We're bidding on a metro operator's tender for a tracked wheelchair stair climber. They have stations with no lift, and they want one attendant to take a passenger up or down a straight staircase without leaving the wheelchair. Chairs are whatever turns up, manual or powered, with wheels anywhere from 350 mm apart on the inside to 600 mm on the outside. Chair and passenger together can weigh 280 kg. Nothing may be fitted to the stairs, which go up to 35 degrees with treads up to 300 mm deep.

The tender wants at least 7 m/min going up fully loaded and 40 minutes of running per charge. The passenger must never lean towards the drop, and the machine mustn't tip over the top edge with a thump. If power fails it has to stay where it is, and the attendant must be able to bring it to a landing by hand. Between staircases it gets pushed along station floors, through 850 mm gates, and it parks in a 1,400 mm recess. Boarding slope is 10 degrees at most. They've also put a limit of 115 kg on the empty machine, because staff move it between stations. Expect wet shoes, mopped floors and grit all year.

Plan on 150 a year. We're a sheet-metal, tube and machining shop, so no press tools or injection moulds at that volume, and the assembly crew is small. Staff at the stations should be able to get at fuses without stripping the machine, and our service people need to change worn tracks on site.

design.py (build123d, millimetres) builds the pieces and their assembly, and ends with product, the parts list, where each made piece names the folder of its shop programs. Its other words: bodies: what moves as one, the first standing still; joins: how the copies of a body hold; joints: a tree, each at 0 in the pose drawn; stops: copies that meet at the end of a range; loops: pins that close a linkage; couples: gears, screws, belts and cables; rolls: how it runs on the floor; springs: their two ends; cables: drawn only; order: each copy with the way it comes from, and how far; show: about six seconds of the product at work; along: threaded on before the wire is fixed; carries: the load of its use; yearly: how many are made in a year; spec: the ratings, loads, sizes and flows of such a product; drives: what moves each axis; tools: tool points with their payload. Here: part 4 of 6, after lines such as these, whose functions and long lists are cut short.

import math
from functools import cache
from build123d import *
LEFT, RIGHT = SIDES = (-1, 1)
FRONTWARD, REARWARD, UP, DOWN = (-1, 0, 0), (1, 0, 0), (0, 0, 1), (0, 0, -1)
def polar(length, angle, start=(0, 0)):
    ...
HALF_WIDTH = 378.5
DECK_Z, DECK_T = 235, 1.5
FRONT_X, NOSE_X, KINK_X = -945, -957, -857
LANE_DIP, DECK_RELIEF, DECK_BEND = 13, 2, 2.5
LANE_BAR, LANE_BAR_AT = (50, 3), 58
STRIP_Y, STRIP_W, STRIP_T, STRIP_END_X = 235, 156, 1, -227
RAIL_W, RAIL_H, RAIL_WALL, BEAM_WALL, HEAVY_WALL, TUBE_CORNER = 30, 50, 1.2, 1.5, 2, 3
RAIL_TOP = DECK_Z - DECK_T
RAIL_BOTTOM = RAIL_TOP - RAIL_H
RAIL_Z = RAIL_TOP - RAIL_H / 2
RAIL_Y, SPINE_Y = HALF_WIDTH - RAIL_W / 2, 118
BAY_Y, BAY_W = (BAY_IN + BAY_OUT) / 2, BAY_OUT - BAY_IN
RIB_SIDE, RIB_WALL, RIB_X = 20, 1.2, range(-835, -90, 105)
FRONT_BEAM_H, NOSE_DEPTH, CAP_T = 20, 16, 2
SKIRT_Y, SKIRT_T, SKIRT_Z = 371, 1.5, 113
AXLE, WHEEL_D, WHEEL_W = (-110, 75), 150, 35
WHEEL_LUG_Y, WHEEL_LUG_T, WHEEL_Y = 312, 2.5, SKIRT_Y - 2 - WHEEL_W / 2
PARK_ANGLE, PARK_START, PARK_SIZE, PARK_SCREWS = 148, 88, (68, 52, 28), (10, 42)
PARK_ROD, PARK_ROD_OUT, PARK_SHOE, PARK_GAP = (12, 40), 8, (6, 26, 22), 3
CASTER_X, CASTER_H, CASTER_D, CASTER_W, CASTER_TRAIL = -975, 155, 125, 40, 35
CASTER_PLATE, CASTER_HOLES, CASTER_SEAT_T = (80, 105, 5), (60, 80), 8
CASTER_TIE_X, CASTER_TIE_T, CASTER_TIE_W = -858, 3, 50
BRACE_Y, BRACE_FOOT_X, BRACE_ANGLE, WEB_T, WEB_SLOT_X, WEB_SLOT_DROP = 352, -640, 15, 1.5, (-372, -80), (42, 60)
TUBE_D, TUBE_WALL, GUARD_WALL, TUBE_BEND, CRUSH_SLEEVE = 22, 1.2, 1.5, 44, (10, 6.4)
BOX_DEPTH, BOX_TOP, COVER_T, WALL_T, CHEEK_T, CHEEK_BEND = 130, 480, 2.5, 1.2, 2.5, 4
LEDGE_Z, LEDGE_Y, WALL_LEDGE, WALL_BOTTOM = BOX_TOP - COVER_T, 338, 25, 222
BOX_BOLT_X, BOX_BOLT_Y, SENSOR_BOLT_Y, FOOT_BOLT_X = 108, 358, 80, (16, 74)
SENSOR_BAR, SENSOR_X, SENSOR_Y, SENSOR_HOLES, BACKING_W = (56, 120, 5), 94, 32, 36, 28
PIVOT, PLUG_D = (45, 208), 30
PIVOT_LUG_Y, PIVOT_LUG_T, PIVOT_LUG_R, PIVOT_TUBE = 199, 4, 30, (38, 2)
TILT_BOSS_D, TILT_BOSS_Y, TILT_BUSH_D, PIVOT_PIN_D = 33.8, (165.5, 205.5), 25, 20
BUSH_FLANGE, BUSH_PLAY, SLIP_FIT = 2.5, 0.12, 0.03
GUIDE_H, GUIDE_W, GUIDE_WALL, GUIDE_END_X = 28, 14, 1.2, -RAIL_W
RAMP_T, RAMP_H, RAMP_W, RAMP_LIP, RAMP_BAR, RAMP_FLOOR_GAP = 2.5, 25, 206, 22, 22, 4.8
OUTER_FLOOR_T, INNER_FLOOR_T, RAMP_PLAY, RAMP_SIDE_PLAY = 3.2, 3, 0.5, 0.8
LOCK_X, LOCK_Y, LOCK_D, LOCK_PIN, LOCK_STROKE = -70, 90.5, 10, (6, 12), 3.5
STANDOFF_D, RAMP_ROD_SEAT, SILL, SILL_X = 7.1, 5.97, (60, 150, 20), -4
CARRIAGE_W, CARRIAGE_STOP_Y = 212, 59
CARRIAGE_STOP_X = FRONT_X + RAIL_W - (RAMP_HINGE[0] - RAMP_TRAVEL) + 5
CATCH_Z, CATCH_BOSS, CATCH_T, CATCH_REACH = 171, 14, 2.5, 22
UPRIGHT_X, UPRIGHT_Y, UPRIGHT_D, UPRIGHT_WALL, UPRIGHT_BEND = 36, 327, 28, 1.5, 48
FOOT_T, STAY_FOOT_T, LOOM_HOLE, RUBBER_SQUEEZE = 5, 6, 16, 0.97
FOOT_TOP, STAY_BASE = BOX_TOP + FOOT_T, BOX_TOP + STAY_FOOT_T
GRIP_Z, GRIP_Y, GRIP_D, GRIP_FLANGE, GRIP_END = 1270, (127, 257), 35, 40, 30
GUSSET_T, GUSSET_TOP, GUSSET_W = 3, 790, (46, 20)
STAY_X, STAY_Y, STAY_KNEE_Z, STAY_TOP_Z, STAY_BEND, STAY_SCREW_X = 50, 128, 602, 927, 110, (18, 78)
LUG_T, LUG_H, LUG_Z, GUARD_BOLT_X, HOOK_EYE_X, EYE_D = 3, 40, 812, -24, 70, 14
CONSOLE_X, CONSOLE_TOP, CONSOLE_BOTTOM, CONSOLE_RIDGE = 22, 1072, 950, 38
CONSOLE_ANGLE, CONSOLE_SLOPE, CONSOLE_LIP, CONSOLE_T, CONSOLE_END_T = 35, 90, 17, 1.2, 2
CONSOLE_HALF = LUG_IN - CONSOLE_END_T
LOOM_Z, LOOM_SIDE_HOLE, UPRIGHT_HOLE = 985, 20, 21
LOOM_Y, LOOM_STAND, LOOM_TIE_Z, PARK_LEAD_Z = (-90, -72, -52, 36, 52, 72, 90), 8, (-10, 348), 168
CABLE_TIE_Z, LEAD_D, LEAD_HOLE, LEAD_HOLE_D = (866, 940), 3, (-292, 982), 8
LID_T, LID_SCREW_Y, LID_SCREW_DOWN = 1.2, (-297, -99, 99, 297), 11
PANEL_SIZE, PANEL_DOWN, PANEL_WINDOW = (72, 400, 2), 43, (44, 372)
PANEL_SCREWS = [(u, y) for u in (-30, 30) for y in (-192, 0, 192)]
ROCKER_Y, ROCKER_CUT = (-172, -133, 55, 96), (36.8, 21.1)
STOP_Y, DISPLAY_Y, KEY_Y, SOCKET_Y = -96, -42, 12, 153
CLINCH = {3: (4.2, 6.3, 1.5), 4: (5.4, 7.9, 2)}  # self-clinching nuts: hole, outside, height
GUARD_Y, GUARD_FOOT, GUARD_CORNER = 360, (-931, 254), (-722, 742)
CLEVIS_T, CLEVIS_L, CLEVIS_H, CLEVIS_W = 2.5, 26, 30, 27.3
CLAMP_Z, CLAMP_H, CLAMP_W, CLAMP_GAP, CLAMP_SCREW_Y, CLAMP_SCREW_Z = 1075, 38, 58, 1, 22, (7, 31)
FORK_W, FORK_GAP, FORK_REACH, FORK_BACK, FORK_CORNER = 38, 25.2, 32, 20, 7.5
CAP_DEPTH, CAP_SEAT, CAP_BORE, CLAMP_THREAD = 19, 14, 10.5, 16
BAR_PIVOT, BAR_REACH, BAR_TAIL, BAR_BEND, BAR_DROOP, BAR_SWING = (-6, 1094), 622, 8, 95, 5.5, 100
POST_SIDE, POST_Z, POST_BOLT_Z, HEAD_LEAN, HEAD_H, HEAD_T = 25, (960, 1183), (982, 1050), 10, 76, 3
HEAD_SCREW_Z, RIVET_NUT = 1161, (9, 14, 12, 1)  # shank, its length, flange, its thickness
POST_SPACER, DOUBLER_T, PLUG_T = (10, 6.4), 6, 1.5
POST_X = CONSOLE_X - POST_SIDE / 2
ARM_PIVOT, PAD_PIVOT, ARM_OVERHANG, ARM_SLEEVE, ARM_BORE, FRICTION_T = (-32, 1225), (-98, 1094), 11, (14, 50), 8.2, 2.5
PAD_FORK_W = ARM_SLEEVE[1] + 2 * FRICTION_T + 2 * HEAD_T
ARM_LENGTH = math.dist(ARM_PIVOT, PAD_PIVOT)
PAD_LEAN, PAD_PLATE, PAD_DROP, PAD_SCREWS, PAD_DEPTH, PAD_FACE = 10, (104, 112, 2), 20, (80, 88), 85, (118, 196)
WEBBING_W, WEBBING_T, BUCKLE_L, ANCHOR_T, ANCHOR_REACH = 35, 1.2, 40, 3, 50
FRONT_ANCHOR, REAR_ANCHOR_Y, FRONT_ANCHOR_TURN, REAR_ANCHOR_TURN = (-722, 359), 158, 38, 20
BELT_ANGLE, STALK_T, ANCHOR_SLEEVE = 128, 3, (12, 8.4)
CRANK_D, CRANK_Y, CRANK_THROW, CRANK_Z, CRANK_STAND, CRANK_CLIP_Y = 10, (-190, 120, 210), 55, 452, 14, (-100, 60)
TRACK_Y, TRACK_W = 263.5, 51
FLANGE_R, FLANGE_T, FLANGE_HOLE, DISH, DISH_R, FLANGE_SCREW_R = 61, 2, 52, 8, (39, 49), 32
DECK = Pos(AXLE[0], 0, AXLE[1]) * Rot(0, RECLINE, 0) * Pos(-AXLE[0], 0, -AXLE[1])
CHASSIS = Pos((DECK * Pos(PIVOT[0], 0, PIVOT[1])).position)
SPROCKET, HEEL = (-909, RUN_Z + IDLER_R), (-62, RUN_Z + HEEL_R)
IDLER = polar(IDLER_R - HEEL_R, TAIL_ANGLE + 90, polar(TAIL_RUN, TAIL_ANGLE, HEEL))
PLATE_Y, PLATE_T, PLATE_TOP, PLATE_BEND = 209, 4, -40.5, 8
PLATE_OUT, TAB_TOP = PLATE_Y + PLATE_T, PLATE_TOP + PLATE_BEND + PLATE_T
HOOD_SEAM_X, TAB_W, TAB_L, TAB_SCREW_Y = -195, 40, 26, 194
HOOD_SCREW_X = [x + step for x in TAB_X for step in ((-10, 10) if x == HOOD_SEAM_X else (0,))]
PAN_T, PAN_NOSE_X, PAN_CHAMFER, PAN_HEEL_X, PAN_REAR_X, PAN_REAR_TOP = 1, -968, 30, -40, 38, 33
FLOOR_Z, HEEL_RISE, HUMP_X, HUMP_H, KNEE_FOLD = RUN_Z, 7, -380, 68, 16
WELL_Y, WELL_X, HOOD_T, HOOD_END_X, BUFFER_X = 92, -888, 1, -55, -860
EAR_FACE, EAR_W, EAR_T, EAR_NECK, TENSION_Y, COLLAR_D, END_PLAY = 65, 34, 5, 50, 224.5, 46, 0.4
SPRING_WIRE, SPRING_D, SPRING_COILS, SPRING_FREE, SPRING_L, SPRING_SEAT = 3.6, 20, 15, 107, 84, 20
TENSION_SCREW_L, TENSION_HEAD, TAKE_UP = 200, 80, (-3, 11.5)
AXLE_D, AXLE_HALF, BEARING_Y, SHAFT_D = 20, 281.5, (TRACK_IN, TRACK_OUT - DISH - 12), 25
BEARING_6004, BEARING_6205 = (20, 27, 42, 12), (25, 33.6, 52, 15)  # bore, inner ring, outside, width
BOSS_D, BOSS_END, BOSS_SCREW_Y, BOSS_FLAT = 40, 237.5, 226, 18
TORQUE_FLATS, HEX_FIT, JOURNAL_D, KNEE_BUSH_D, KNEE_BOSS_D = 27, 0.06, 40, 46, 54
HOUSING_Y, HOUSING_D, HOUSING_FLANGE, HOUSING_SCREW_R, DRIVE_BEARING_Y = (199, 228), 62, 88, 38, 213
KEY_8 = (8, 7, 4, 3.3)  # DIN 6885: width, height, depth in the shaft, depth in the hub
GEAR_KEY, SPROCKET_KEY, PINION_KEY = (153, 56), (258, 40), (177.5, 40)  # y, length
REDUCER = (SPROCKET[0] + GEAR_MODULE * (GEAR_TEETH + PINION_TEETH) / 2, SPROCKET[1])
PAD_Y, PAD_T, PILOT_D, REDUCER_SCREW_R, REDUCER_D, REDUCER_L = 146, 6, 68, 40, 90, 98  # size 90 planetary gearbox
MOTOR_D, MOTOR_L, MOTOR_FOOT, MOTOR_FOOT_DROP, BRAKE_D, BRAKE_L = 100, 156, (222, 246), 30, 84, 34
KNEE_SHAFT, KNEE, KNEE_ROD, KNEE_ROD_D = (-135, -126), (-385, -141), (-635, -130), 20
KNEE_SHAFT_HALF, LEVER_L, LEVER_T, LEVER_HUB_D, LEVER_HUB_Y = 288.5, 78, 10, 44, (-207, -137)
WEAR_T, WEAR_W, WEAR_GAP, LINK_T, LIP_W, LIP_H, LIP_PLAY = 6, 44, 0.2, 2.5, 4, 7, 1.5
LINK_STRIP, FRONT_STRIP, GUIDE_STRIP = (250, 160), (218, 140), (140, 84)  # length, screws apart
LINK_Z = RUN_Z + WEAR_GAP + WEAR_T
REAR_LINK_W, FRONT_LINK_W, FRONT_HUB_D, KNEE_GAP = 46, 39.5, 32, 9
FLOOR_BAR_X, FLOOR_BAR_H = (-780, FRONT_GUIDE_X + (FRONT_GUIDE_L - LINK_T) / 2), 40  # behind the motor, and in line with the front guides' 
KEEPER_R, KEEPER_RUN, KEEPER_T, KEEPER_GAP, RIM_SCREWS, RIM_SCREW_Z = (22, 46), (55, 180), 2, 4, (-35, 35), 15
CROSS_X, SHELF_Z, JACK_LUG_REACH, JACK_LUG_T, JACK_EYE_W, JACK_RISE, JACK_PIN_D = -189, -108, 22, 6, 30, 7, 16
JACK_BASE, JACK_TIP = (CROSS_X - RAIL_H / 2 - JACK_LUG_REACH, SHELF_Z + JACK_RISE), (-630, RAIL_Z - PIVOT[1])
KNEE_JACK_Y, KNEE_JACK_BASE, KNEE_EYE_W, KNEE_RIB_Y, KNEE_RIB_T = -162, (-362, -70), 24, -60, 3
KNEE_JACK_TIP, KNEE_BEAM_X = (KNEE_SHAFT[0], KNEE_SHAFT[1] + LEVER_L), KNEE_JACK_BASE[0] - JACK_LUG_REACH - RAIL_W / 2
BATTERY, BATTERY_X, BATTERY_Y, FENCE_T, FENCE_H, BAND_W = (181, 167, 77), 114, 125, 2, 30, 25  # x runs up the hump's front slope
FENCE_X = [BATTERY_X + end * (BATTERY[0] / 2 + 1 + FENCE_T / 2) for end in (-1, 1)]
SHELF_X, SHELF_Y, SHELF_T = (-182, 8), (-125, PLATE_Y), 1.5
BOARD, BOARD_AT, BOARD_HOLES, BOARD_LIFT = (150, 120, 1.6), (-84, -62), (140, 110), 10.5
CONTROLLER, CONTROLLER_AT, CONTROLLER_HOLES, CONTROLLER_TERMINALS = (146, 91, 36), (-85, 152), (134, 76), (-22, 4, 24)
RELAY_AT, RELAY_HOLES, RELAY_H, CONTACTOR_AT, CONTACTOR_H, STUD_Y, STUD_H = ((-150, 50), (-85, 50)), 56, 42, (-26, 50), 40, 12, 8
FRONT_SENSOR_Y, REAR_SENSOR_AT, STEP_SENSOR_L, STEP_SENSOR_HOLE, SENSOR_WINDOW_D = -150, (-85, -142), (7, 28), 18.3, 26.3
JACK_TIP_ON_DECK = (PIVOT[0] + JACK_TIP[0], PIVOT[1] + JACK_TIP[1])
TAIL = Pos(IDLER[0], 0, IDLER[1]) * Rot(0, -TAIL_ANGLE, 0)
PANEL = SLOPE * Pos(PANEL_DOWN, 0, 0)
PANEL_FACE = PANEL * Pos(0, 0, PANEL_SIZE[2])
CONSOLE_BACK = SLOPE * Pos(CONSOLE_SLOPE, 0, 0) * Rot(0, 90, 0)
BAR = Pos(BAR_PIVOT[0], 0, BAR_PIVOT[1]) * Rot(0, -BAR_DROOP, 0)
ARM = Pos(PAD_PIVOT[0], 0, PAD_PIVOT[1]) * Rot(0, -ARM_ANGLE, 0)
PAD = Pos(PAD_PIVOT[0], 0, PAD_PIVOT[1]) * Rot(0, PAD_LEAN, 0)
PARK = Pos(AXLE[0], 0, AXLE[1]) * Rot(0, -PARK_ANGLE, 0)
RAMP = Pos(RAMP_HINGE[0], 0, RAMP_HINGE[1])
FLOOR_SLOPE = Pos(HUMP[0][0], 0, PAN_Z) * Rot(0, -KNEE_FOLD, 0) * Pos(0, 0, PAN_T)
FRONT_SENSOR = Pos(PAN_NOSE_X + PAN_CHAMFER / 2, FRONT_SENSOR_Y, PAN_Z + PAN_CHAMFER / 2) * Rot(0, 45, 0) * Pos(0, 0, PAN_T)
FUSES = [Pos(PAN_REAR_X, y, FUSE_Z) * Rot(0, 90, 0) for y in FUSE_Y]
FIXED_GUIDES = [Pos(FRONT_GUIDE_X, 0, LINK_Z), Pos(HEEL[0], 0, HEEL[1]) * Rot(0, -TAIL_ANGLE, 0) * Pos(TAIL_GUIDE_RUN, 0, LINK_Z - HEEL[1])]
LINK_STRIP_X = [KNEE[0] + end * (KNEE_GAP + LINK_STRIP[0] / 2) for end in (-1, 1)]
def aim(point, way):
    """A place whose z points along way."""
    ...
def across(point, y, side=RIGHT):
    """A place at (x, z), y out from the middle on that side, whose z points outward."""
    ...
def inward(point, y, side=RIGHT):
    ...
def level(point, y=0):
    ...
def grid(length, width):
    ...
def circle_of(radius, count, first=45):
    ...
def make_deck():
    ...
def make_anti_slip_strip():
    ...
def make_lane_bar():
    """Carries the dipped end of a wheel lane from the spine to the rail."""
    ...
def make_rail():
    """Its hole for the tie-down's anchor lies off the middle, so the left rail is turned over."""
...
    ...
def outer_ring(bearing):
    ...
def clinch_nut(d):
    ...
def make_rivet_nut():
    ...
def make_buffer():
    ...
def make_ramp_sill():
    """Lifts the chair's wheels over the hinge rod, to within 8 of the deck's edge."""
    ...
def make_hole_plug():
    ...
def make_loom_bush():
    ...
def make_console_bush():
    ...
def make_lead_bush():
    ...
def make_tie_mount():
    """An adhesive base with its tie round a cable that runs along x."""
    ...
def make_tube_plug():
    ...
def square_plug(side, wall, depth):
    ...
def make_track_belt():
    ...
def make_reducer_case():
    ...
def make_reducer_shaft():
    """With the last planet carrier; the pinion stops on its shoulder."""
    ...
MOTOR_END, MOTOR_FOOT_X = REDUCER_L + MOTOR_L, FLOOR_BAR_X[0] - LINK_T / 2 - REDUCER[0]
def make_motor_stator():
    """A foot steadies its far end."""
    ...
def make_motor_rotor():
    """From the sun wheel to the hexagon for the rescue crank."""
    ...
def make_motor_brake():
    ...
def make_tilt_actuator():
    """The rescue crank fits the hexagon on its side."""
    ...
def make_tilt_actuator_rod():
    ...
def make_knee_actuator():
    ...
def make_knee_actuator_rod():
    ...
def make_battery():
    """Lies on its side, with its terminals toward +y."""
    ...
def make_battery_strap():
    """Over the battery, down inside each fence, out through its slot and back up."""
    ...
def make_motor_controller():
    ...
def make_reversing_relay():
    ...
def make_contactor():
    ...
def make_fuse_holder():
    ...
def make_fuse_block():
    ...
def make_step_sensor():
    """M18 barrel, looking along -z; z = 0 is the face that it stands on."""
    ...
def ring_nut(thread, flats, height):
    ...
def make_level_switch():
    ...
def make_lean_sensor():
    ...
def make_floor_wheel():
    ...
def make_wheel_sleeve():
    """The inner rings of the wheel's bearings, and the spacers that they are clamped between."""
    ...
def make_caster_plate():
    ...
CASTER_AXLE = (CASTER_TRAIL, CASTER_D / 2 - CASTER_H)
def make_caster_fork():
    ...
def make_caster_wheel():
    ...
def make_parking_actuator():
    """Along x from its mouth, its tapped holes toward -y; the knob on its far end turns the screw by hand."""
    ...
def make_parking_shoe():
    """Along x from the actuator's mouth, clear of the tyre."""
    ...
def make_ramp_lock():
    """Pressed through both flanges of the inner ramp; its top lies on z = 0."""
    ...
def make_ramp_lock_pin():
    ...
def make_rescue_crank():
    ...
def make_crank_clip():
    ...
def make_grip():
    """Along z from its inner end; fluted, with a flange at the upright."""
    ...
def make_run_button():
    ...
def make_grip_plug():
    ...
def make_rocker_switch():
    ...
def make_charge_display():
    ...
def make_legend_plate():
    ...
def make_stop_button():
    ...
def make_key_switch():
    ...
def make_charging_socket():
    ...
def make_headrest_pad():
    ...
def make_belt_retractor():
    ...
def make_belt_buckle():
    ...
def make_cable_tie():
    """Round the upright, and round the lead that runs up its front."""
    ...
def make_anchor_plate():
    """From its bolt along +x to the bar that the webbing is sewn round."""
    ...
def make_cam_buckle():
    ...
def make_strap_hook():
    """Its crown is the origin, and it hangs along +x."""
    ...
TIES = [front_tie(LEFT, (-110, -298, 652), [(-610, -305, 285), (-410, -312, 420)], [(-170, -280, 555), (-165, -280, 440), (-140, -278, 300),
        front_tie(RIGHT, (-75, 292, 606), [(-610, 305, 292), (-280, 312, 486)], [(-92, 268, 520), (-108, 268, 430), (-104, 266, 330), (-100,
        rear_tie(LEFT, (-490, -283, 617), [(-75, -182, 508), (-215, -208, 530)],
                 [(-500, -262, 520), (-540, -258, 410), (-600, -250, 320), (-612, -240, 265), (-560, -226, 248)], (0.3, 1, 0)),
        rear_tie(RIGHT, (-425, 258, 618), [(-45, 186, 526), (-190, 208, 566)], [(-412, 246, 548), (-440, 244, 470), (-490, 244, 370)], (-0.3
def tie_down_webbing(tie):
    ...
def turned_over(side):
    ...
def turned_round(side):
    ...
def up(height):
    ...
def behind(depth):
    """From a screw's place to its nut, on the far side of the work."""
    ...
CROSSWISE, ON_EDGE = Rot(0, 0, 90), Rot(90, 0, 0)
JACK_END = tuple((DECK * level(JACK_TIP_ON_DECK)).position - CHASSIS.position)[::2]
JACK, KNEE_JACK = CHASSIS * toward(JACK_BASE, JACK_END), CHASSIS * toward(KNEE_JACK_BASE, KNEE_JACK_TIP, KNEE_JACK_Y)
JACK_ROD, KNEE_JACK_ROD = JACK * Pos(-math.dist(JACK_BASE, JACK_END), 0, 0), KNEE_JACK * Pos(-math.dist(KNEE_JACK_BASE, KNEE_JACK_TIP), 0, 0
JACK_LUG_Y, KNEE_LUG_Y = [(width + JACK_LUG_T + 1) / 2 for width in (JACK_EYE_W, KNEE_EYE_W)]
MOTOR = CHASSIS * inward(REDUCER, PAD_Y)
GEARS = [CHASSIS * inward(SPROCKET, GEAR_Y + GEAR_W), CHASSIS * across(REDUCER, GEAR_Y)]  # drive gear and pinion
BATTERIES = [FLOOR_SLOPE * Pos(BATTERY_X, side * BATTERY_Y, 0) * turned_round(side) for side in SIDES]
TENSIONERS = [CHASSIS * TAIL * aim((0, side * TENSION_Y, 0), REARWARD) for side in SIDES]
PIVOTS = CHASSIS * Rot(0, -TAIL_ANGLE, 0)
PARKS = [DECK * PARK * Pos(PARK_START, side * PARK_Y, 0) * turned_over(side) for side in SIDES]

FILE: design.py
HEAD_SCREW = DECK * aim((CONSOLE_X, 0, HEAD_SCREW_Z), REARWARD)
CRANK = DECK * Pos(WALL_T, 0, CRANK_Z)
RAMPS = [DECK * RAMP * Pos(0, side * BAY_Y, 0) for side in SIDES]
CATCHES = [DECK * aim((FRONT_X, side * BAY_Y, CATCH_Z), FRONTWARD) for side in SIDES]
WHEELS = [DECK * PARK * across((0, 0), WHEEL_Y, side) for side in SIDES]
LOCKS = [place * Pos(LOCK_X, LOCK_Y, INNER_HIGH) for place in RAMPS]
CASTER = DECK * Pos(CASTER_X, 0, RAIL_BOTTOM - FRONT_BEAM_H - CASTER_SEAT_T)
SHELF = CHASSIS * up(SHELF_Z + SHELF_T)
HOOD_TOP = TAB_TOP + HOOD_T
SENSORS = [DECK * Pos(SENSOR_X, side * SENSOR_Y, LEDGE_Z) * behind(SENSOR_BAR[2]) for side in SIDES]
BELT_MOUNT_Y = GUARD_Y + GUARD_WALL + WASHER_T
NECK = DECK * Pos(POST_X, 0, POST_Z[1]) * Rot(0, -HEAD_LEAN, 0)
BRACES = [DECK * level(polar(TUBE_D / 2, 90 + BRACE_ANGLE, (BRACE_FOOT_X, DECK_Z)), side * BRACE_Y) * Rot(0, -BRACE_ANGLE, 0) for side in SIDES]

TUBE_ENDS = [DECK * Pos(0, side * GUARD_Y, 0) * aim(GUARD_PATH[0], Vector(GUARD_PATH[0]) - Vector(GUARD_PATH[1])) for side in SIDES]
ROLLERS = (HEEL, IDLER, (0, 0))
LANE_BARS = [DECK * Pos(KINK_X, side * BAY_Y, DECK_Z) * Rot(0, -LANE_DIP, 0) * Pos(-LANE_BAR_AT, 0, -DECK_T) for side in SIDES]
LUG_TIE_X = -120
TIE_MOUNTS = [*[CHASSIS * Pos(PAN_REAR_X - PAN_T, y, LOOM_TIE_Z[0]) * Rot(0, -90, 0) for y in LOOM_Y], *[DECK * Pos(WALL_T, y, LOOM_TIE_Z[1]) * Rot(0, 90, 0) for y in LOOM_Y],
              *[DECK * inward((LUG_TIE_X, PARK_LEAD_Z), WHEEL_LUG_Y, side) for side in SIDES]]

if __name__ == "__main__":
    roller_bearings = [CHASSIS * across(centre, y, side) for centre in ROLLERS for side in SIDES for y in BEARING_Y]
    dished_flanges = [CHASSIS * across(centre, TRACK_Y + HUB_FACE, side) for centre in (SPROCKET, IDLER) for side in SIDES]
    inner_flanges = [CHASSIS * inward(SPROCKET, TRACK_Y - FACE, side) for side in SIDES]
    axle_ends = [CHASSIS * across(centre, AXLE_HALF, side) for centre in (HEEL, IDLER) for side in SIDES]
    shaft_ends = [CHASSIS * across(centre, y, side) for centre, y in ((SPROCKET, AXLE_HALF), (KNEE_SHAFT, KNEE_SHAFT_HALF)) for side in SIDES]
    link_strips = [CHASSIS * Pos(x, side * TRACK_Y, LINK_Z) for x in LINK_STRIP_X for side in SIDES]
    front_strips, guide_strips = [[CHASSIS * guide * Pos(0, side * TRACK_Y, 0) for side in SIDES] for guide in FIXED_GUIDES]
    strip_screws = [place * Pos(end * apart / 2, 0, 0) for places, apart in ((front_strips, FRONT_STRIP[1]), (guide_strips, GUIDE_STRIP[1]), (link_strips, LINK_STRIP[1])) for place in places for end in (-1, 1)]
    jack_pins = [CHASSIS * across(centre, JACK_GRIP / 2 - 0.25) for centre in (JACK_BASE, JACK_END)]
    knee_jack_pins = [CHASSIS * across(centre, KNEE_JACK_Y + KNEE_JACK_GRIP / 2 - 0.25) for centre in (KNEE_JACK_BASE, KNEE_JACK_TIP)]
    actuator_lugs = [*[DECK * level(JACK_TIP_ON_DECK, side * JACK_LUG_Y) for side in SIDES], *[CHASSIS * level(KNEE_JACK_BASE, KNEE_JACK_Y + side * KNEE_LUG_Y) for side in SIDES]]
    knee_pins = [CHASSIS * across(KNEE, TRACK_Y + REAR_LINK_W / 2, side) for side in SIDES]
    keeper_spacers = [CHASSIS * FIXED_GUIDES[1] * across((x, RIM_SCREW_Z), RIM_Y, side) for side in SIDES for x in RIM_SCREWS]
    step_sensors = [CHASSIS * FRONT_SENSOR, SHELF * Pos(REAR_SENSOR_AT)]
    wheel_bolts = [DECK * across(AXLE, SKIRT_Y + SKIRT_T, side) for side in SIDES]
    stop_screws = [place * Pos(CARRIAGE_STOP_X, side * CARRIAGE_STOP_Y, 0) * behind(-RAMP_BASE) for place, side in zip(RAMPS, SIDES)]
    foot_bolts = [DECK * Pos(x, side * BOX_BOLT_Y, FOOT_TOP) for side in SIDES for x in FOOT_BOLT_X]
    corner_bolts, sensor_bolts, rear_anchors = [[DECK * Pos(BOX_BOLT_X, side * y, BOX_TOP) for side in SIDES] for y in (BOX_BOLT_Y, SENSOR_BOLT_Y, REAR_ANCHOR_Y)]
    front_anchors = [DECK * Pos(FRONT_ANCHOR[0], side * FRONT_ANCHOR[1], DECK_Z) for side in SIDES]
    lid_screws = [DECK * CONSOLE_BACK * Pos(LID_SCREW_DOWN, y, 0) for y in LID_SCREW_Y]
    panel_screws = [DECK * PANEL * Pos(u, y, 0) for u, y in PANEL_SCREWS]
    post_bolts = [DECK * aim((CONSOLE_X - POST_SIDE, 0, z), FRONTWARD) for z in POST_BOLT_Z]
    guard_bolts = [DECK * across(GUARD_BOLT, GUARD_Y + GUARD_WALL, side) for side in SIDES]
    clevis_bolts = [DECK * across(GUARD_FOOT, GUARD_Y + CLEVIS_W / 2, side) for side in SIDES]
    clamps = [DECK * Pos(UPRIGHT_X, side * UPRIGHT_Y, CLAMP_Z) for side in SIDES]
    bar_bolts = [DECK * across(BAR_PIVOT, UPRIGHT_Y + FORK_W / 2, side) for side in SIDES]
    arm_bolt, pad_bolt = DECK * across(ARM_PIVOT, POST_SIDE / 2 + HEAD_T, LEFT), DECK * across(PAD_PIVOT, PAD_FORK_W / 2, LEFT)
    grips = [DECK * across((UPRIGHT_X, GRIP_Z), GRIP_Y[0], side) for side in SIDES]

    assembly = Compound(children=[
        CHASSIS * make_pan(),  # Pan-1
        CHASSIS * Pos(0, -PLATE_Y, 0) * make_left_side_plate(),  # Left side plate-1
        CHASSIS * Pos(0, PLATE_Y, 0) * make_right_side_plate(),  # Right side plate-1
        *[CHASSIS * TAIL * across((EAR_FACE - EAR_T / 2, 0), PLATE_OUT, side) * Rot(90, 90, 0) * make_tension_lug() for side in SIDES],  # Tension lug
        *[CHASSIS * Pos(x, 0, FLOOR_Z) * make_floor_bar() for x in FLOOR_BAR_X],  # Floor bar
        CHASSIS * make_caster_well(),  # Caster well-1
        CHASSIS * Pos(CROSS_X, 0, SHELF_Z - RAIL_W / 2) * CROSSWISE * ON_EDGE * make_cross_tube(),  # Cross tube-1
        CHASSIS * up(SHELF_Z) * make_shelf(),  # Shelf-1
        *[CHASSIS * FLOOR_SLOPE * Pos(x, 0, 0) * make_battery_fence() for x in FENCE_X],  # Battery fence
        *[CHASSIS * FLOOR_SLOPE * Pos(BATTERY_X, side * (BATTERY_Y - BATTERY[1] / 2 - 0.5 - FENCE_T / 2), 0) * make_battery_stop() for side in SIDES],  # Battery stop
        CHASSIS * Pos(0, KNEE_RIB_Y, 0) * make_knee_rib(),  # Knee rib-1
        CHASSIS * Pos(KNEE_BEAM_X, KNEE_BEAM_L / 2 - PLATE_Y, KNEE_JACK_BASE[1]) * CROSSWISE * make_knee_beam(),  # Knee beam-1
        CHASSIS * Pos(0, PAD_Y, 0) * make_reducer_pad(),  # Reducer pad-1
        *[CHASSIS * level(JACK_BASE, side * JACK_LUG_Y) * ON_EDGE * make_actuator_foot() for side in SIDES],  # Actuator foot
        *[PIVOTS * across((0, 0), PLATE_Y, side) * make_pivot_boss() for side in SIDES],  # Pivot boss
        *[CHASSIS * across(KNEE_SHAFT, PLATE_Y, side) * make_knee_boss() for side in SIDES],  # Knee boss
        *[CHASSIS * FIXED_GUIDES[0] * Pos(0, side * PLATE_OUT, 0) * turned_round(side) * make_front_guide() for side in SIDES],  # Front guide
        *[CHASSIS * FIXED_GUIDES[1] * Pos(0, side * PLATE_OUT, 0) * turned_round(side) * make_fixed_guide() for side in SIDES],  # Fixed guide
        *[place * make_front_strip() for place in front_strips],  # Front strip
        *[place * make_guide_strip() for place in guide_strips],  # Guide strip
        *[place * make_link_strip() for place in link_strips],  # Link strip
        *[place * behind(WEAR_T - 0.5) * countersunk_screw(4, 16) for place in strip_screws],  # Strip screw
        *[place * up(LINK_T) * nut(4, lock=True) for place in strip_screws],  # Strip nut
        CHASSIS * make_front_hood(),  # Front hood-1
        CHASSIS * up(TAB_TOP) * make_rear_hood(),  # Rear hood-1
        *[CHASSIS * Pos(x, side * TAB_SCREW_Y, HOOD_TOP) * button_screw(4, 6) for side in SIDES for x in HOOD_SCREW_X],  # Hood screw
        *[CHASSIS * Pos(BUFFER_X, side * SPINE_Y, HOOD_TOP) * behind(0) * make_buffer() for side in SIDES],  # Buffer

        CHASSIS * across(SPROCKET, 0) * make_drive_shaft(),  # Drive shaft-1
        *[CHASSIS * across(SPROCKET, PLATE_Y, side) * make_bearing_housing() for side in SIDES],  # Bearing housing
        *[CHASSIS * across(SPROCKET, PLATE_OUT, side) * Pos(x, y, 0) * hex_bolt(6, 12) for side in SIDES for x, y in circle_of(HOUSING_SCREW_R, 4)],  # Housing bolt
        *[CHASSIS * across(SPROCKET, DRIVE_BEARING_Y, side) * inner_ring(BEARING_6205) for side in SIDES],  # Drive bearing inner ring
        *[CHASSIS * across(SPROCKET, DRIVE_BEARING_Y, side) * outer_ring(BEARING_6205) for side in SIDES],  # Drive bearing outer ring
        GEARS[0] * make_drive_gear(),  # Drive gear-1
        CHASSIS * across(SPROCKET, GEAR_KEY[0]) * Pos(SHAFT_D / 2 - KEY_8[2], 0, 0) * parallel_key(KEY_8, GEAR_KEY[1]),  # Gear key-1
        *[place * aim((SHAFT_D / 2 + KEY_8[1] - KEY_8[2] + 8, 0, GEAR_SCREW_Z), REARWARD) * set_screw(6, 8) for place in GEARS],  # Gear set screw
        *[CHASSIS * across(SPROCKET, side * SPROCKET_KEY[0]) * Pos(SHAFT_D / 2 - KEY_8[2], 0, 0) * parallel_key(KEY_8, SPROCKET_KEY[1]) for side in SIDES],  # Sprocket key
        *[CHASSIS * across(SPROCKET, TRACK_Y, side) * make_sprocket() for side in SIDES],  # Sprocket
        *[place * make_dished_flange() for place in dished_flanges],  # Dished flange
        *[place * make_inner_flange() for place in inner_flanges],  # Inner flange
        *[place * Pos(x, y, FLANGE_T) * button_screw(4, 10) for place in dished_flanges + inner_flanges for x, y in FLANGE_SCREWS],  # Flange screw
        *[place * washer(11, 34, 3) for place in shaft_ends],  # Shaft end washer
        *[place * up(3) * hex_bolt(10, 20) for place in shaft_ends],  # Shaft end bolt
        MOTOR * make_reducer_case(),  # Reducer case-1
        MOTOR * make_reducer_shaft(),  # Reducer shaft-1
        MOTOR * make_motor_stator(),  # Motor stator-1
        MOTOR * make_motor_rotor(),  # Motor rotor-1
        MOTOR * make_motor_brake(),  # Motor brake-1
        *[MOTOR * Pos(place) * behind(PAD_T) * hex_bolt(6, 16) for place in REDUCER_SCREWS],  # Reducer bolt
        *[MOTOR * aim((MOTOR_FOOT_X + LINK_T, -MOTOR_FOOT_DROP, z), REARWARD) * hex_bolt(6, 12) for z in MOTOR_FOOT],  # Motor screw
        GEARS[1] * make_pinion(),  # Pinion-1
        CHASSIS * across(REDUCER, PINION_KEY[0]) * Pos(SHAFT_D / 2 - KEY_8[2], 0, 0) * parallel_key(KEY_8, PINION_KEY[1]),  # Pinion key-1

        *[CHASSIS * place * across((0, 0), 0) * make_axle() for place in (level(HEEL), TAIL)],  # Axle
        *[CHASSIS * across(HEEL, PLATE_OUT + END_PLAY, side) * make_heel_spacer() for side in SIDES],  # Heel spacer
        *[CHASSIS * TAIL * across((0, 0), PLATE_OUT + END_PLAY, side) * make_tension_collar() for side in SIDES],  # Tension collar
        *[place * up(TENSION_HEAD) * hex_bolt(8, TENSION_SCREW_L) for place in TENSIONERS],  # Tension screw
        *[place * up(EAR_FACE) * nut(8) for place in TENSIONERS],  # Tension nut
        *[place * up(EAR_FACE + NUT_HEIGHT[8]) * nut(8, 4) for place in TENSIONERS],  # Tension locknut
        *[place * behind(SPRING_SEAT) * make_tension_spring() for place in TENSIONERS],  # Tension spring
        *[place * behind(SPRING_SEAT + SPRING_L) * washer(8.4, SPRING_D, 2) for place in TENSIONERS],  # Spring washer
        *[place * behind(SPRING_SEAT + SPRING_L + 2) * nut(8, lock=True) for place in TENSIONERS],  # Spring nut
        *[CHASSIS * across(HEEL, TRACK_Y, side) * make_heel_roller() for side in SIDES],  # Heel roller
        *[CHASSIS * across(IDLER, TRACK_Y, side) * make_idler() for side in SIDES],  # Idler
        *[CHASSIS * across((0, 0), TRACK_Y, side) * make_deflector_roller() for side in SIDES],  # Deflector roller
        *[place * inner_ring(BEARING_6004) for place in roller_bearings],  # Roller bearing inner ring
        *[place * outer_ring(BEARING_6004) for place in roller_bearings],  # Roller bearing outer ring
        *[place * washer(8.4, 24, 2) for place in axle_ends],  # Axle end washer
        *[place * up(2) * hex_bolt(8, 16) for place in axle_ends],  # Axle end bolt
        *[CHASSIS * Pos(0, side * TRACK_Y, 0) * make_track_belt() for side in SIDES],  # Track belt
        *[CHASSIS * level(HEEL, side * (RIM_Y + KEEPER_GAP + KEEPER_T / 2)) * make_belt_keeper() for side in SIDES],  # Belt keeper
        *[place * washer(4.3, 8, KEEPER_GAP) for place in keeper_spacers],  # Keeper spacer
        *[place * up(KEEPER_GAP + KEEPER_T) * button_screw(4, 16) for place in keeper_spacers],  # Keeper screw
        *[place * behind(LINK_T) * nut(4, lock=True) for place in keeper_spacers],  # Keeper nut

        CHASSIS * across(KNEE_SHAFT, 0) * make_torque_shaft(),  # Torque shaft-1
        *[CHASSIS * across(KNEE_SHAFT, BOSS_END - BUSH_FLANGE, side) * make_knee_bush() for side in SIDES],  # Knee bush
        CHASSIS * across(KNEE_SHAFT, LEVER_HUB_Y[0]) * make_lever_hub(),  # Lever hub-1
        CHASSIS * level(KNEE_SHAFT, KNEE_JACK_Y) * make_knee_lever(),  # Knee lever-1
        CHASSIS * level(KNEE_SHAFT, LEVER_HUB_Y[0] + LEVER_SCREW_Z) * up(TORQUE_FLATS / 2 + 8) * set_screw(6, 8),  # Lever set screw-1
        *[CHASSIS * level(KNEE, side * TRACK_Y) * make_rear_link() for side in SIDES],  # Rear link
        *[CHASSIS * across(KNEE_SHAFT, PLATE_Y, side) * make_rear_link_hub() for side in SIDES],  # Rear link hub
        *[CHASSIS * level(KNEE, side * TRACK_Y) * make_front_link() for side in SIDES],  # Front link
        *[CHASSIS * across(KNEE_ROD, FRONT_HUB_Y[0], side) * make_front_link_hub() for side in SIDES],  # Front link hub
        CHASSIS * across(KNEE_ROD, 0) * make_guide_rod(),  # Guide rod-1
        *[CHASSIS * across(KNEE_ROD, PLATE_OUT + END_PLAY, side) * make_rod_block() for side in SIDES],  # Rod block
        *[CHASSIS * level(KNEE_ROD, side * (FRONT_HUB_Y[0] + 13)) * aim((KNEE_ROD_D / 2 + 8, 0, 0), REARWARD) * set_screw(6, 8) for side in SIDES],  # Rod set screw
        *[place * make_knee_pin() for place in knee_pins],  # Knee pin
        *[place * behind(KNEE_GRIP) * e_clip(9, 18.5, 1.1) for place in knee_pins],  # Knee clip
        KNEE_JACK * make_knee_actuator(),  # Knee actuator-1
        KNEE_JACK_ROD * make_knee_actuator_rod(),  # Knee actuator rod-1
        *[place * make_knee_actuator_pin() for place in knee_jack_pins],  # Knee actuator pin
        *[place * behind(KNEE_JACK_GRIP) * Rot(0, 0, -90) * e_clip(12, 23, 1.3) for place in knee_jack_pins],  # Knee actuator clip

        JACK * make_tilt_actuator(),  # Tilt actuator-1
        JACK_ROD * make_tilt_actuator_rod(),  # Tilt actuator rod-1
        *[place * make_tilt_actuator_pin() for place in jack_pins],  # Tilt actuator pin
        *[place * behind(JACK_GRIP) * Rot(0, 0, 90 * end) * e_clip(12, 23, 1.3) for place, end in zip(jack_pins, (-1, 1))],  # Tilt actuator clip
        *[PIVOTS * across((0, 0), AXLE_HALF, side) * make_pivot_pin() for side in SIDES],  # Pivot pin
        *[PIVOTS * aim((BOSS_FLAT, side * BOSS_SCREW_Y, 0), REARWARD) * cap_screw(6, 40) for side in SIDES],  # Pivot cross screw

        *[CHASSIS * place * make_battery() for place in BATTERIES],  # Battery
        *[CHASSIS * place * make_battery_strap() for place in BATTERIES],  # Battery strap
        SHELF * Pos(CONTACTOR_AT) * make_contactor(),  # Main contactor-1
        CHASSIS * FUSES[0] * make_fuse_holder(),  # Main fuse-1
        CHASSIS * FUSES[1] * make_fuse_block(),  # Fuse block-1
        *[CHASSIS * place * behind(PAN_T) * clinch_nut(4) for place in FUSE_SCREWS],  # Unit nut
        *[CHASSIS * place * up(3) * button_screw(4, 8) for place in FUSE_SCREWS],  # Unit screw
        SHELF * Pos(CONTROLLER_AT) * make_motor_controller(),  # Motor controller-1
        *[SHELF * Pos(place) * make_reversing_relay() for place in RELAY_AT],  # Reversing relay
        *[SHELF * Pos(place) * behind(SHELF_T) * clinch_nut(4) for place in SHELF_SCREWS],  # Shelf nut
        *[SHELF * Pos(x, y, 4) * button_screw(4, 10) for x, y in SHELF_SCREWS],  # Shelf screw
        *[SHELF * Pos(x, y, -SHELF_T) * washer(3, CLINCH[3][0], SHELF_T + BOARD_LIFT) for x, y in BOARD_SCREWS],  # Board standoff
        SHELF * Pos(*BOARD_AT, BOARD_LIFT) * make_logic_board(),  # Logic board-1
        SHELF * Pos(*BOARD_AT, BOARD_LIFT + BOARD[2]) * make_level_switch(),  # Level switch-1
        *[SHELF * Pos(x, y, BOARD_LIFT + BOARD[2]) * button_screw(3, 6) for x, y in BOARD_SCREWS],  # Board screw
        *[place * make_step_sensor() for place in step_sensors],  # Step sensor
        *[place * behind(sheet) * ring_nut(18, 24, 4) for place, sheet in zip(step_sensors, (PAN_T, SHELF_T))],  # Step sensor nut
        *[place * make_tie_mount() for place in TIE_MOUNTS],  # Tie mount

        DECK * up(DECK_Z) * make_deck(),  # Deck-1
        *[DECK * Pos(0, side * STRIP_Y, DECK_Z) * make_anti_slip_strip() for side in SIDES],  # Anti slip strip
        *[DECK * Pos(FRONT_X / 2, side * RAIL_Y, RAIL_Z) * turned_over(side) * make_rail() for side in SIDES],  # Rail
        *[DECK * aim((FRONT_X, side * RAIL_Y, RAIL_Z), FRONTWARD) * make_rail_cap() for side in SIDES],  # Rail cap
        *[DECK * Pos(FRONT_ANCHOR[0], side * FRONT_ANCHOR[1], RAIL_BOTTOM) * make_anchor_sleeve() for side in SIDES],  # Anchor sleeve
        *[DECK * Pos((NOSE_X - RAIL_W) / 2, side * SPINE_Y, RAIL_Z) * make_spine() for side in SIDES],  # Spine
        DECK * Pos(-RAIL_W / 2, 0, RAIL_Z) * CROSSWISE * make_rear_beam(),  # Rear beam-1
        DECK * Pos(JACK_TIP_ON_DECK[0] - JACK_LUG_REACH - RAIL_W / 2, 0, RAIL_Z) * CROSSWISE * make_lift_beam(),  # Lift beam-1
        *[place * Rot(0, 0, 180) * ON_EDGE * make_actuator_lug() for place in actuator_lugs],  # Actuator lug
        DECK * Pos(FRONT_X + RAIL_W / 2, 0, RAIL_BOTTOM - FRONT_BEAM_H / 2) * CROSSWISE * make_front_beam(),  # Front beam-1
        *[DECK * Pos(x, side * BAY_Y, RAIL_TOP - RIB_SIDE / 2) * CROSSWISE * make_rib() for side in SIDES for x in RIB_X],  # Rib
        *[place * make_lane_bar() for place in LANE_BARS],  # Lane bar
        DECK * Pos(NOSE_X, 0, RAIL_Z) * make_nose(),  # Nose-1
        CASTER * make_caster_seat(),  # Caster seat-1
        DECK * Pos(CASTER_TIE_X, 0, 0) * make_caster_tie(),  # Caster tie-1
        *[DECK * Pos(0, side * (SKIRT_Y + SKIRT_T / 2), 0) * make_skirt() for side in SIDES],  # Skirt
        DECK * Pos(0, -WHEEL_LUG_Y, 0) * make_left_wheel_lug(),  # Left wheel lug-1
        DECK * Pos(0, WHEEL_LUG_Y, 0) * make_right_wheel_lug(),  # Right wheel lug-1
        *[place * make_side_brace() for place in BRACES],  # Side brace
        *[place * aim((0, 0, 0), FRONTWARD) * make_brace_cap() for place in BRACES],  # Brace cap
        *[DECK * Pos(0, side * BRACE_Y, DECK_Z) * make_brace_web() for side in SIDES],  # Brace web
        DECK * Pos(0, -HALF_WIDTH, 0) * make_left_cheek(),  # Left cheek-1
        DECK * Pos(0, HALF_WIDTH, 0) * make_right_cheek(),  # Right cheek-1
        DECK * make_box_wall(),  # Box wall-1
        *[DECK * level(PIVOT, side * (PIVOT_LUG_Y + PIVOT_LUG_T / 2)) * make_pivot_lug() for side in SIDES],  # Pivot lug
        DECK * across(PIVOT, 0) * make_pivot_tube(),  # Pivot tube-1
        *[DECK * across(PIVOT, TILT_BOSS_Y[0], side) * make_tilt_boss() for side in SIDES],  # Tilt boss
        *[DECK * across(PIVOT, TILT_BOSS_Y[1], side) * make_tilt_bush() for side in SIDES],  # Tilt bush

        *[DECK * across(PIVOT, HALF_WIDTH, side) * make_hole_plug() for side in SIDES],  # Hole plug
        DECK * make_box_cover(),  # Box cover-1
        DECK * Pos(SENSOR_X, 0, LEDGE_Z) * make_sensor_bar(),  # Sensor bar-1
        SENSORS[0] * make_lean_sensor(),  # Inclinometer-1
        SENSORS[1] * make_lean_sensor(),  # Lean switch-1
        *[place * Pos(end * SENSOR_HOLES / 2, 0, 4) * button_screw(4, 8) for place in SENSORS for end in (-1, 1)],  # Sensor screw
        *[place * washer(8.4, 16, WASHER_T) for place in foot_bolts + corner_bolts + sensor_bolts + rear_anchors + front_anchors + guard_bolts],  # Washer
        *[place * up(WASHER_T) * hex_bolt(8, 25) for place in foot_bolts + corner_bolts],  # Box bolt
        *[place * up(WASHER_T) * hex_bolt(8, 20) for place in sensor_bolts],  # Sensor bar bolt
        *[place * behind(grip) * nut(8, lock=True) for places, grip in ((foot_bolts, FOOT_T + COVER_T + CHEEK_T), (corner_bolts, COVER_T + CHEEK_T), (rear_anchors, COVER_T + SENSOR_BAR[2] + WASHER_T), (front_anchors, DECK_T + RAIL_H + WASHER_T), (guard_bolts, 2 * GUARD_WALL + LUG_T), (sensor_bolts, COVER_T + SENSOR_BAR[2])) for place in places],  # Lock nut
        *[place * behind(grip) * washer(8.4, 16, WASHER_T) for places, grip in ((rear_anchors, COVER_T + SENSOR_BAR[2]), (front_anchors, DECK_T + RAIL_H)) for place in places],  # Anchor washer
        *[CRANK * Pos(0, y, 0) * make_crank_clip() for y in CRANK_CLIP_Y],  # Crank clip
        *[CRANK * aim((-WALL_T, y, 0), FRONTWARD) * button_screw(4, 8) for y in CRANK_CLIP_Y],  # Clip screw
        CRANK * Pos(CRANK_STAND, 0, 0) * make_rescue_crank(),  # Rescue crank-1

        *[place * make_floor_wheel() for place in WHEELS],  # Floor wheel
        *[place * make_wheel_sleeve() for place in WHEELS],  # Wheel sleeve
        *[place * button_screw(10, 75) for place in wheel_bolts],  # Wheel bolt
        *[place * behind(SKIRT_Y + SKIRT_T - WHEEL_LUG_Y) * nut(10, lock=True) for place in wheel_bolts],  # Wheel nut
        *[place * make_parking_actuator() for place in PARKS],  # Parking actuator
        *[place * Pos(0, PARK_ROD_OUT, 0) * make_parking_shoe() for place in PARKS],  # Parking shoe
        *[DECK * PARK * inward((PARK_START + along, 0), WHEEL_LUG_Y, side) * button_screw(4, 8) for side in SIDES for along in PARK_SCREWS],  # Parking screw
        CASTER * make_caster_plate(),  # Caster plate-1
        CASTER * make_caster_fork(),  # Caster fork-1
        CASTER * across(CASTER_AXLE, 0) * make_caster_wheel(),  # Caster wheel-1
        *[CASTER * Pos(place) * behind(CASTER_PLATE[2]) * hex_bolt(8, 12) for place in grid(*CASTER_HOLES)],  # Caster bolt

        *[DECK * Pos((FRONT_X + GUIDE_END_X) / 2, side * BAY_Y - wall * BAY_W / 2, RAIL_BOTTOM + GUIDE_H / 2) * Rot(-90 * wall, 0, 0) * make_ramp_guide() for side in SIDES for wall in SIDES],  # Ramp guide
        *[place * make_ramp_carriage() for place in RAMPS],  # Ramp carriage
        *[place * across((0, 0), 0) * make_ramp_rod() for place in RAMPS],  # Ramp rod
        *[place * make_outer_ramp() for place in RAMPS],  # Outer ramp
        *[place * make_inner_ramp() for place in RAMPS],  # Inner ramp
        *[place * Pos(SILL_X, 0, RAMP_BASE + OUTER_FLOOR_T) * make_ramp_sill() for place in RAMPS],  # Ramp sill
        *[place * Pos(OUTER_STOP_X, 0, RAMP_BASE) * washer(5, STANDOFF_D, 6) for place in RAMPS],  # Outer ramp stop
        *[place * Pos(INNER_STOP_X, 0, INNER_FLOOR + INNER_FLOOR_T) * behind(0) * washer(5, STANDOFF_D, 6) for place in RAMPS],  # Inner ramp stop
        *[place * make_ramp_lock() for place in LOCKS],  # Ramp lock
        *[place * make_ramp_lock_pin() for place in LOCKS],  # Ramp lock pin
        *[place * cap_screw(6, 10) for place in stop_screws],  # Carriage stop screw
        *[place * behind(RAMP_T) * nut(6, lock=True) for place in stop_screws],  # Carriage stop nut
        *[place * make_catch_boss() for place in CATCHES],  # Catch boss
        *[place * up(CATCH_BOSS) * Rot(0, 0, 180) * make_ramp_catch() for place in CATCHES],  # Ramp catch
        *[place * up(CATCH_BOSS + CATCH_T) * washer(6.4, 12, 0.5) for place in CATCHES],  # Catch wave washer
        *[place * up(CATCH_BOSS + CATCH_T + 0.5) * button_screw(6, 16) for place in CATCHES],  # Catch screw

        *[DECK * Pos(UPRIGHT_X, side * UPRIGHT_Y, FOOT_TOP) * turned_round(side) * make_upright() for side in SIDES],  # Upright
        *[DECK * Pos(UPRIGHT_X, side * UPRIGHT_Y, BOX_TOP + FOOT_T / 2) * turned_over(side) * make_upright_foot() for side in SIDES],  # Upright foot
        *[DECK * Pos(UPRIGHT_X, side * UPRIGHT_Y, LEDGE_Z) * make_loom_bush() for side in SIDES],  # Loom bush
        *[DECK * Pos(UPRIGHT_X, side * (UPRIGHT_Y + (UPRIGHT_D + GUSSET_T) / 2), FOOT_TOP) * make_upright_gusset() for side in SIDES],  # Upright gusset
        *[DECK * Pos(STAY_X, side * STAY_Y, STAY_BASE) * Rot(0, 0, side * STAY_TURN) * make_stay() for side in SIDES],  # Stay
        *[DECK * Pos(STAY_X, side * STAY_Y, BOX_TOP) * make_stay_foot() for side in SIDES],  # Stay foot
        *[DECK * Pos(x, side * STAY_Y, LEDGE_Z) * behind(ledge) * hex_bolt(6, 10) for side in SIDES for x, ledge in zip(STAY_SCREW_X, (WALL_T, 0))],  # Stay bolt
        *[DECK * Pos(UPRIGHT_X, side * UPRIGHT_Y, LUG_Z) * turned_over(side) * make_guard_lug() for side in SIDES],  # Guard lug
        DECK * make_console(),  # Console-1
        *[DECK * Pos(0, side * (CONSOLE_HALF + CONSOLE_END_T / 2), 0) * make_console_end() for side in SIDES],  # Console end
        DECK * aim((CONSOLE_X + CONSOLE_T, 0, sum(POST_BOLT_Z) / 2), REARWARD) * make_post_doubler(),  # Post doubler-1
        DECK * Pos(CONSOLE_X + CONSOLE_T + RIB_SIDE / 2, 0, CONSOLE_BOTTOM + RIB_SIDE / 2) * CROSSWISE * make_console_beam(),  # Console beam-1
        *[DECK * across((UPRIGHT_X, LOOM_Z), CONSOLE_HALF, side) * make_console_bush() for side in SIDES],  # Console bush
        DECK * aim((CONSOLE_X, *LEAD_HOLE), REARWARD) * make_lead_bush(),  # Lead bush-1
        DECK * make_console_lid(),  # Console lid-1
        DECK * PANEL * make_switch_panel(),  # Switch panel-1
        *[place * behind(CONSOLE_T) * clinch_nut(4) for place in lid_screws + panel_screws],  # Clinch nut
        *[place * up(LID_T) * button_screw(4, 8) for place in lid_screws],  # Lid screw
        *[place * up(PANEL_SIZE[2]) * button_screw(4, 8) for place in panel_screws],  # Panel screw
        *[DECK * PANEL_FACE * Pos(0, y, 0) * make_rocker_switch() for y in ROCKER_Y],  # Rocker switch
        *[DECK * PANEL_FACE * Pos(0, y, 0) * make_legend_plate() for y in (STOP_Y, KEY_Y)],  # Legend plate
        DECK * PANEL_FACE * Pos(0, STOP_Y, 1) * make_stop_button(),  # Emergency stop button-1
        DECK * PANEL_FACE * Pos(0, DISPLAY_Y, 0) * make_charge_display(),  # Charge display-1
        DECK * PANEL_FACE * Pos(0, KEY_Y, 1) * make_key_switch(),  # Key switch-1
        *[DECK * PANEL * Pos(0, y, 0) * behind(0) * ring_nut(22, 27, 5) for y in (STOP_Y, KEY_Y)],  # Switch nut
        DECK * PANEL_FACE * Pos(0, SOCKET_Y, 0) * make_charging_socket(),  # Charging socket-1
        *[DECK * PANEL_FACE * Pos(u, y, 2) * button_screw(3, 6) for u, y in SOCKET_SCREWS],  # Socket screw
        *[DECK * PANEL * Pos(place) * behind(0) * clinch_nut(3) for place in SOCKET_SCREWS],  # Socket nut
        *[place * make_grip() for place in grips],  # Grip
        grips[0] * make_grip_plug(),  # Grip plug-1
        grips[1] * make_run_button(),  # Run button-1

        *[DECK * Pos(0, side * GUARD_Y, 0) * make_guard_tube() for side in SIDES],  # Guard tube
        *[place * make_tube_plug() for place in TUBE_ENDS],  # Tube plug
        *[DECK * across(centre, y - TUBE_D / 2, side) * make_tube_sleeve() for centre, y in ((GUARD_FOOT, GUARD_Y), (BAR_PIVOT, UPRIGHT_Y)) for side in SIDES],  # Tube sleeve
        *[DECK * Pos(0, side * GUARD_Y, 0) * make_guard_rail() for side in SIDES],  # Guard rail
        *[DECK * Pos(0, side * GUARD_Y, 0) * make_guard_plate() for side in SIDES],  # Guard plate
        *[DECK * Pos(0, side * GUARD_Y, 0) * make_guard_eye() for side in SIDES],  # Guard eye
        *[DECK * Pos(GUARD_FOOT[0], side * GUARD_Y, DECK_Z) * make_guard_clevis() for side in SIDES],  # Guard clevis
        *[place * hex_bolt(6, 35) for place in clevis_bolts],  # Clevis bolt
        *[place * behind(CLEVIS_W) * nut(6, lock=True) for place in clevis_bolts],  # Clevis nut
        *[place * up(WASHER_T + STALK_T) * hex_bolt(8, 25) for place in guard_bolts],  # Guard bolt
        DECK * level(GUARD_BOLT, -BELT_MOUNT_Y - STALK_T) * Rot(0, -BELT_ANGLE, 0) * make_belt_buckle(),  # Seat belt buckle-1
        DECK * level(GUARD_BOLT, BELT_MOUNT_Y) * Rot(0, -BELT_ANGLE, 0) * make_belt_retractor(),  # Seat belt retractor-1
        *[DECK * Pos(UPRIGHT_X, -UPRIGHT_Y, z) * CROSSWISE * make_cable_tie() for z in CABLE_TIE_Z],  # Cable tie

        *[place * make_bar_clamp() for place in clamps],  # Bar clamp
        *[place * make_clamp_cap() for place in clamps],  # Clamp cap
        *[place * aim((CAP_SEAT, y, z), REARWARD) * cap_screw(6, 25) for place in clamps for y, z in CLAMP_SCREWS],  # Clamp screw
        DECK * BAR * make_safety_bar(),  # Safety bar-1
        DECK * BAR * make_bar_sleeve(),  # Bar sleeve-1
        *[DECK * Pos(0, side * UPRIGHT_Y, 0) * across(BAR_PIVOT, TUBE_D / 2, face) * washer(6.4, 12, WASHER_T) for side in SIDES for face in SIDES],  # Bar washer
        *[place * hex_bolt(6, 50) for place in bar_bolts],  # Bar bolt
        *[place * behind(FORK_W) * nut(6, lock=True) for place in bar_bolts],  # Bar nut

        DECK * Pos(POST_X, 0, POST_Z[0]) * make_headrest_post(),  # Headrest post-1
        HEAD_SCREW * make_rivet_nut(),  # Rivet nut-1
        HEAD_SCREW * up(RIVET_NUT[3]) * hex_bolt(6, 10),  # Head screw-1
        NECK * make_headrest_neck(),  # Headrest neck-1
        NECK * up(HEAD_H) * square_plug(POST_SIDE, BEAM_WALL, 10),  # Neck plug-1
        *[DECK * level(ARM_PIVOT, side * (POST_SIDE + HEAD_T) / 2) * make_headrest_cheek() for side in SIDES],  # Headrest cheek
        *[place * washer(6.4, 12, WASHER_T) for place in post_bolts],  # Post washer
        *[place * behind(0) * washer(POST_SPACER[1], POST_SPACER[0], POST_SIDE - BEAM_WALL) for place in post_bolts],  # Post spacer
        *[place * up(WASHER_T) * hex_bolt(6, 35) for place in post_bolts],  # Post bolt
        DECK * ARM * make_headrest_arm(),  # Headrest arm-1
        *[DECK * ARM * aim((x, 0, 0), way) * square_plug(RIB_SIDE, RIB_WALL, 3.5) for x, way in ((-ARM_OVERHANG, FRONTWARD), (ARM_LENGTH + ARM_OVERHANG, REARWARD))],  # Arm plug
        DECK * across(PAD_PIVOT, -ARM_SLEEVE[1] / 2) * make_arm_sleeve(),  # Arm sleeve-1
        DECK * across(ARM_PIVOT, -RIB_SIDE / 2) * make_arm_spacer(),  # Arm spacer-1
        *[DECK * across(centre, width / 2, side) * washer(8.2, 20, FRICTION_T) for centre, width in ((ARM_PIVOT, RIB_SIDE), (PAD_PIVOT, ARM_SLEEVE[1])) for side in SIDES],  # Friction washer
        arm_bolt * hex_bolt(8, 45),  # Arm bolt-1
        pad_bolt * hex_bolt(8, 75),  # Pad bolt-1
        *[place * behind(grip) * nut(8, lock=True) for place, grip in ((arm_bolt, POST_SIDE + 2 * HEAD_T), (pad_bolt, PAD_FORK_W))],  # Headrest nut
        DECK * PAD * make_pad_fork(),  # Pad fork-1
        DECK * PAD * up(-PAD_DROP) * make_pad_plate(),  # Pad plate-1
        DECK * PAD * up(-PAD_DROP - PAD_PLATE[2]) * make_headrest_pad(),  # Headrest pad-1
        *[DECK * PAD * Pos(x, y, -PAD_DROP) * button_screw(5, 12) for x, y in grid(*PAD_SCREWS)],  # Pad screw

        *[DECK * tie["anchor"] * make_anchor_plate() for tie in TIES],  # Anchor plate
        *[DECK * tie["buckle"] * make_cam_buckle() for tie in TIES],  # Cam buckle
        *[DECK * tie["hook"] * make_strap_hook() for tie in TIES],  # Strap hook
        DECK * tie_down_webbing(TIES[0]),  # Left front webbing-1
        DECK * tie_down_webbing(TIES[1]),  # Right front webbing-1
        DECK * tie_down_webbing(TIES[2]),  # Left rear webbing-1
        DECK * tie_down_webbing(TIES[3]),  # Right rear webbing-1
        *[place * up(WASHER_T + ANCHOR_T) * hex_bolt(8, 70) for place in front_anchors],  # Front anchor bolt
        *[place * up(WASHER_T + ANCHOR_T) * hex_bolt(8, 25) for place in rear_anchors],  # Rear anchor bolt
    ])


# ---------------------------------------------------------------- product

STEEL, STRONG_STEEL, SHEET = "mild steel S235", "structural steel S355", "steel DC01"
SHAFT_STEEL, GEAR_STEEL, ALUMINIUM, ALUMINIUM_SHEET = "steel C45", "case-hardening steel 16MnCr5", "aluminium 6061-T6", "aluminium 5052-H32"
WHITE, BLACK, ZINC = "#e9ebee paint", "#1c1c1e paint", "zinc steel"
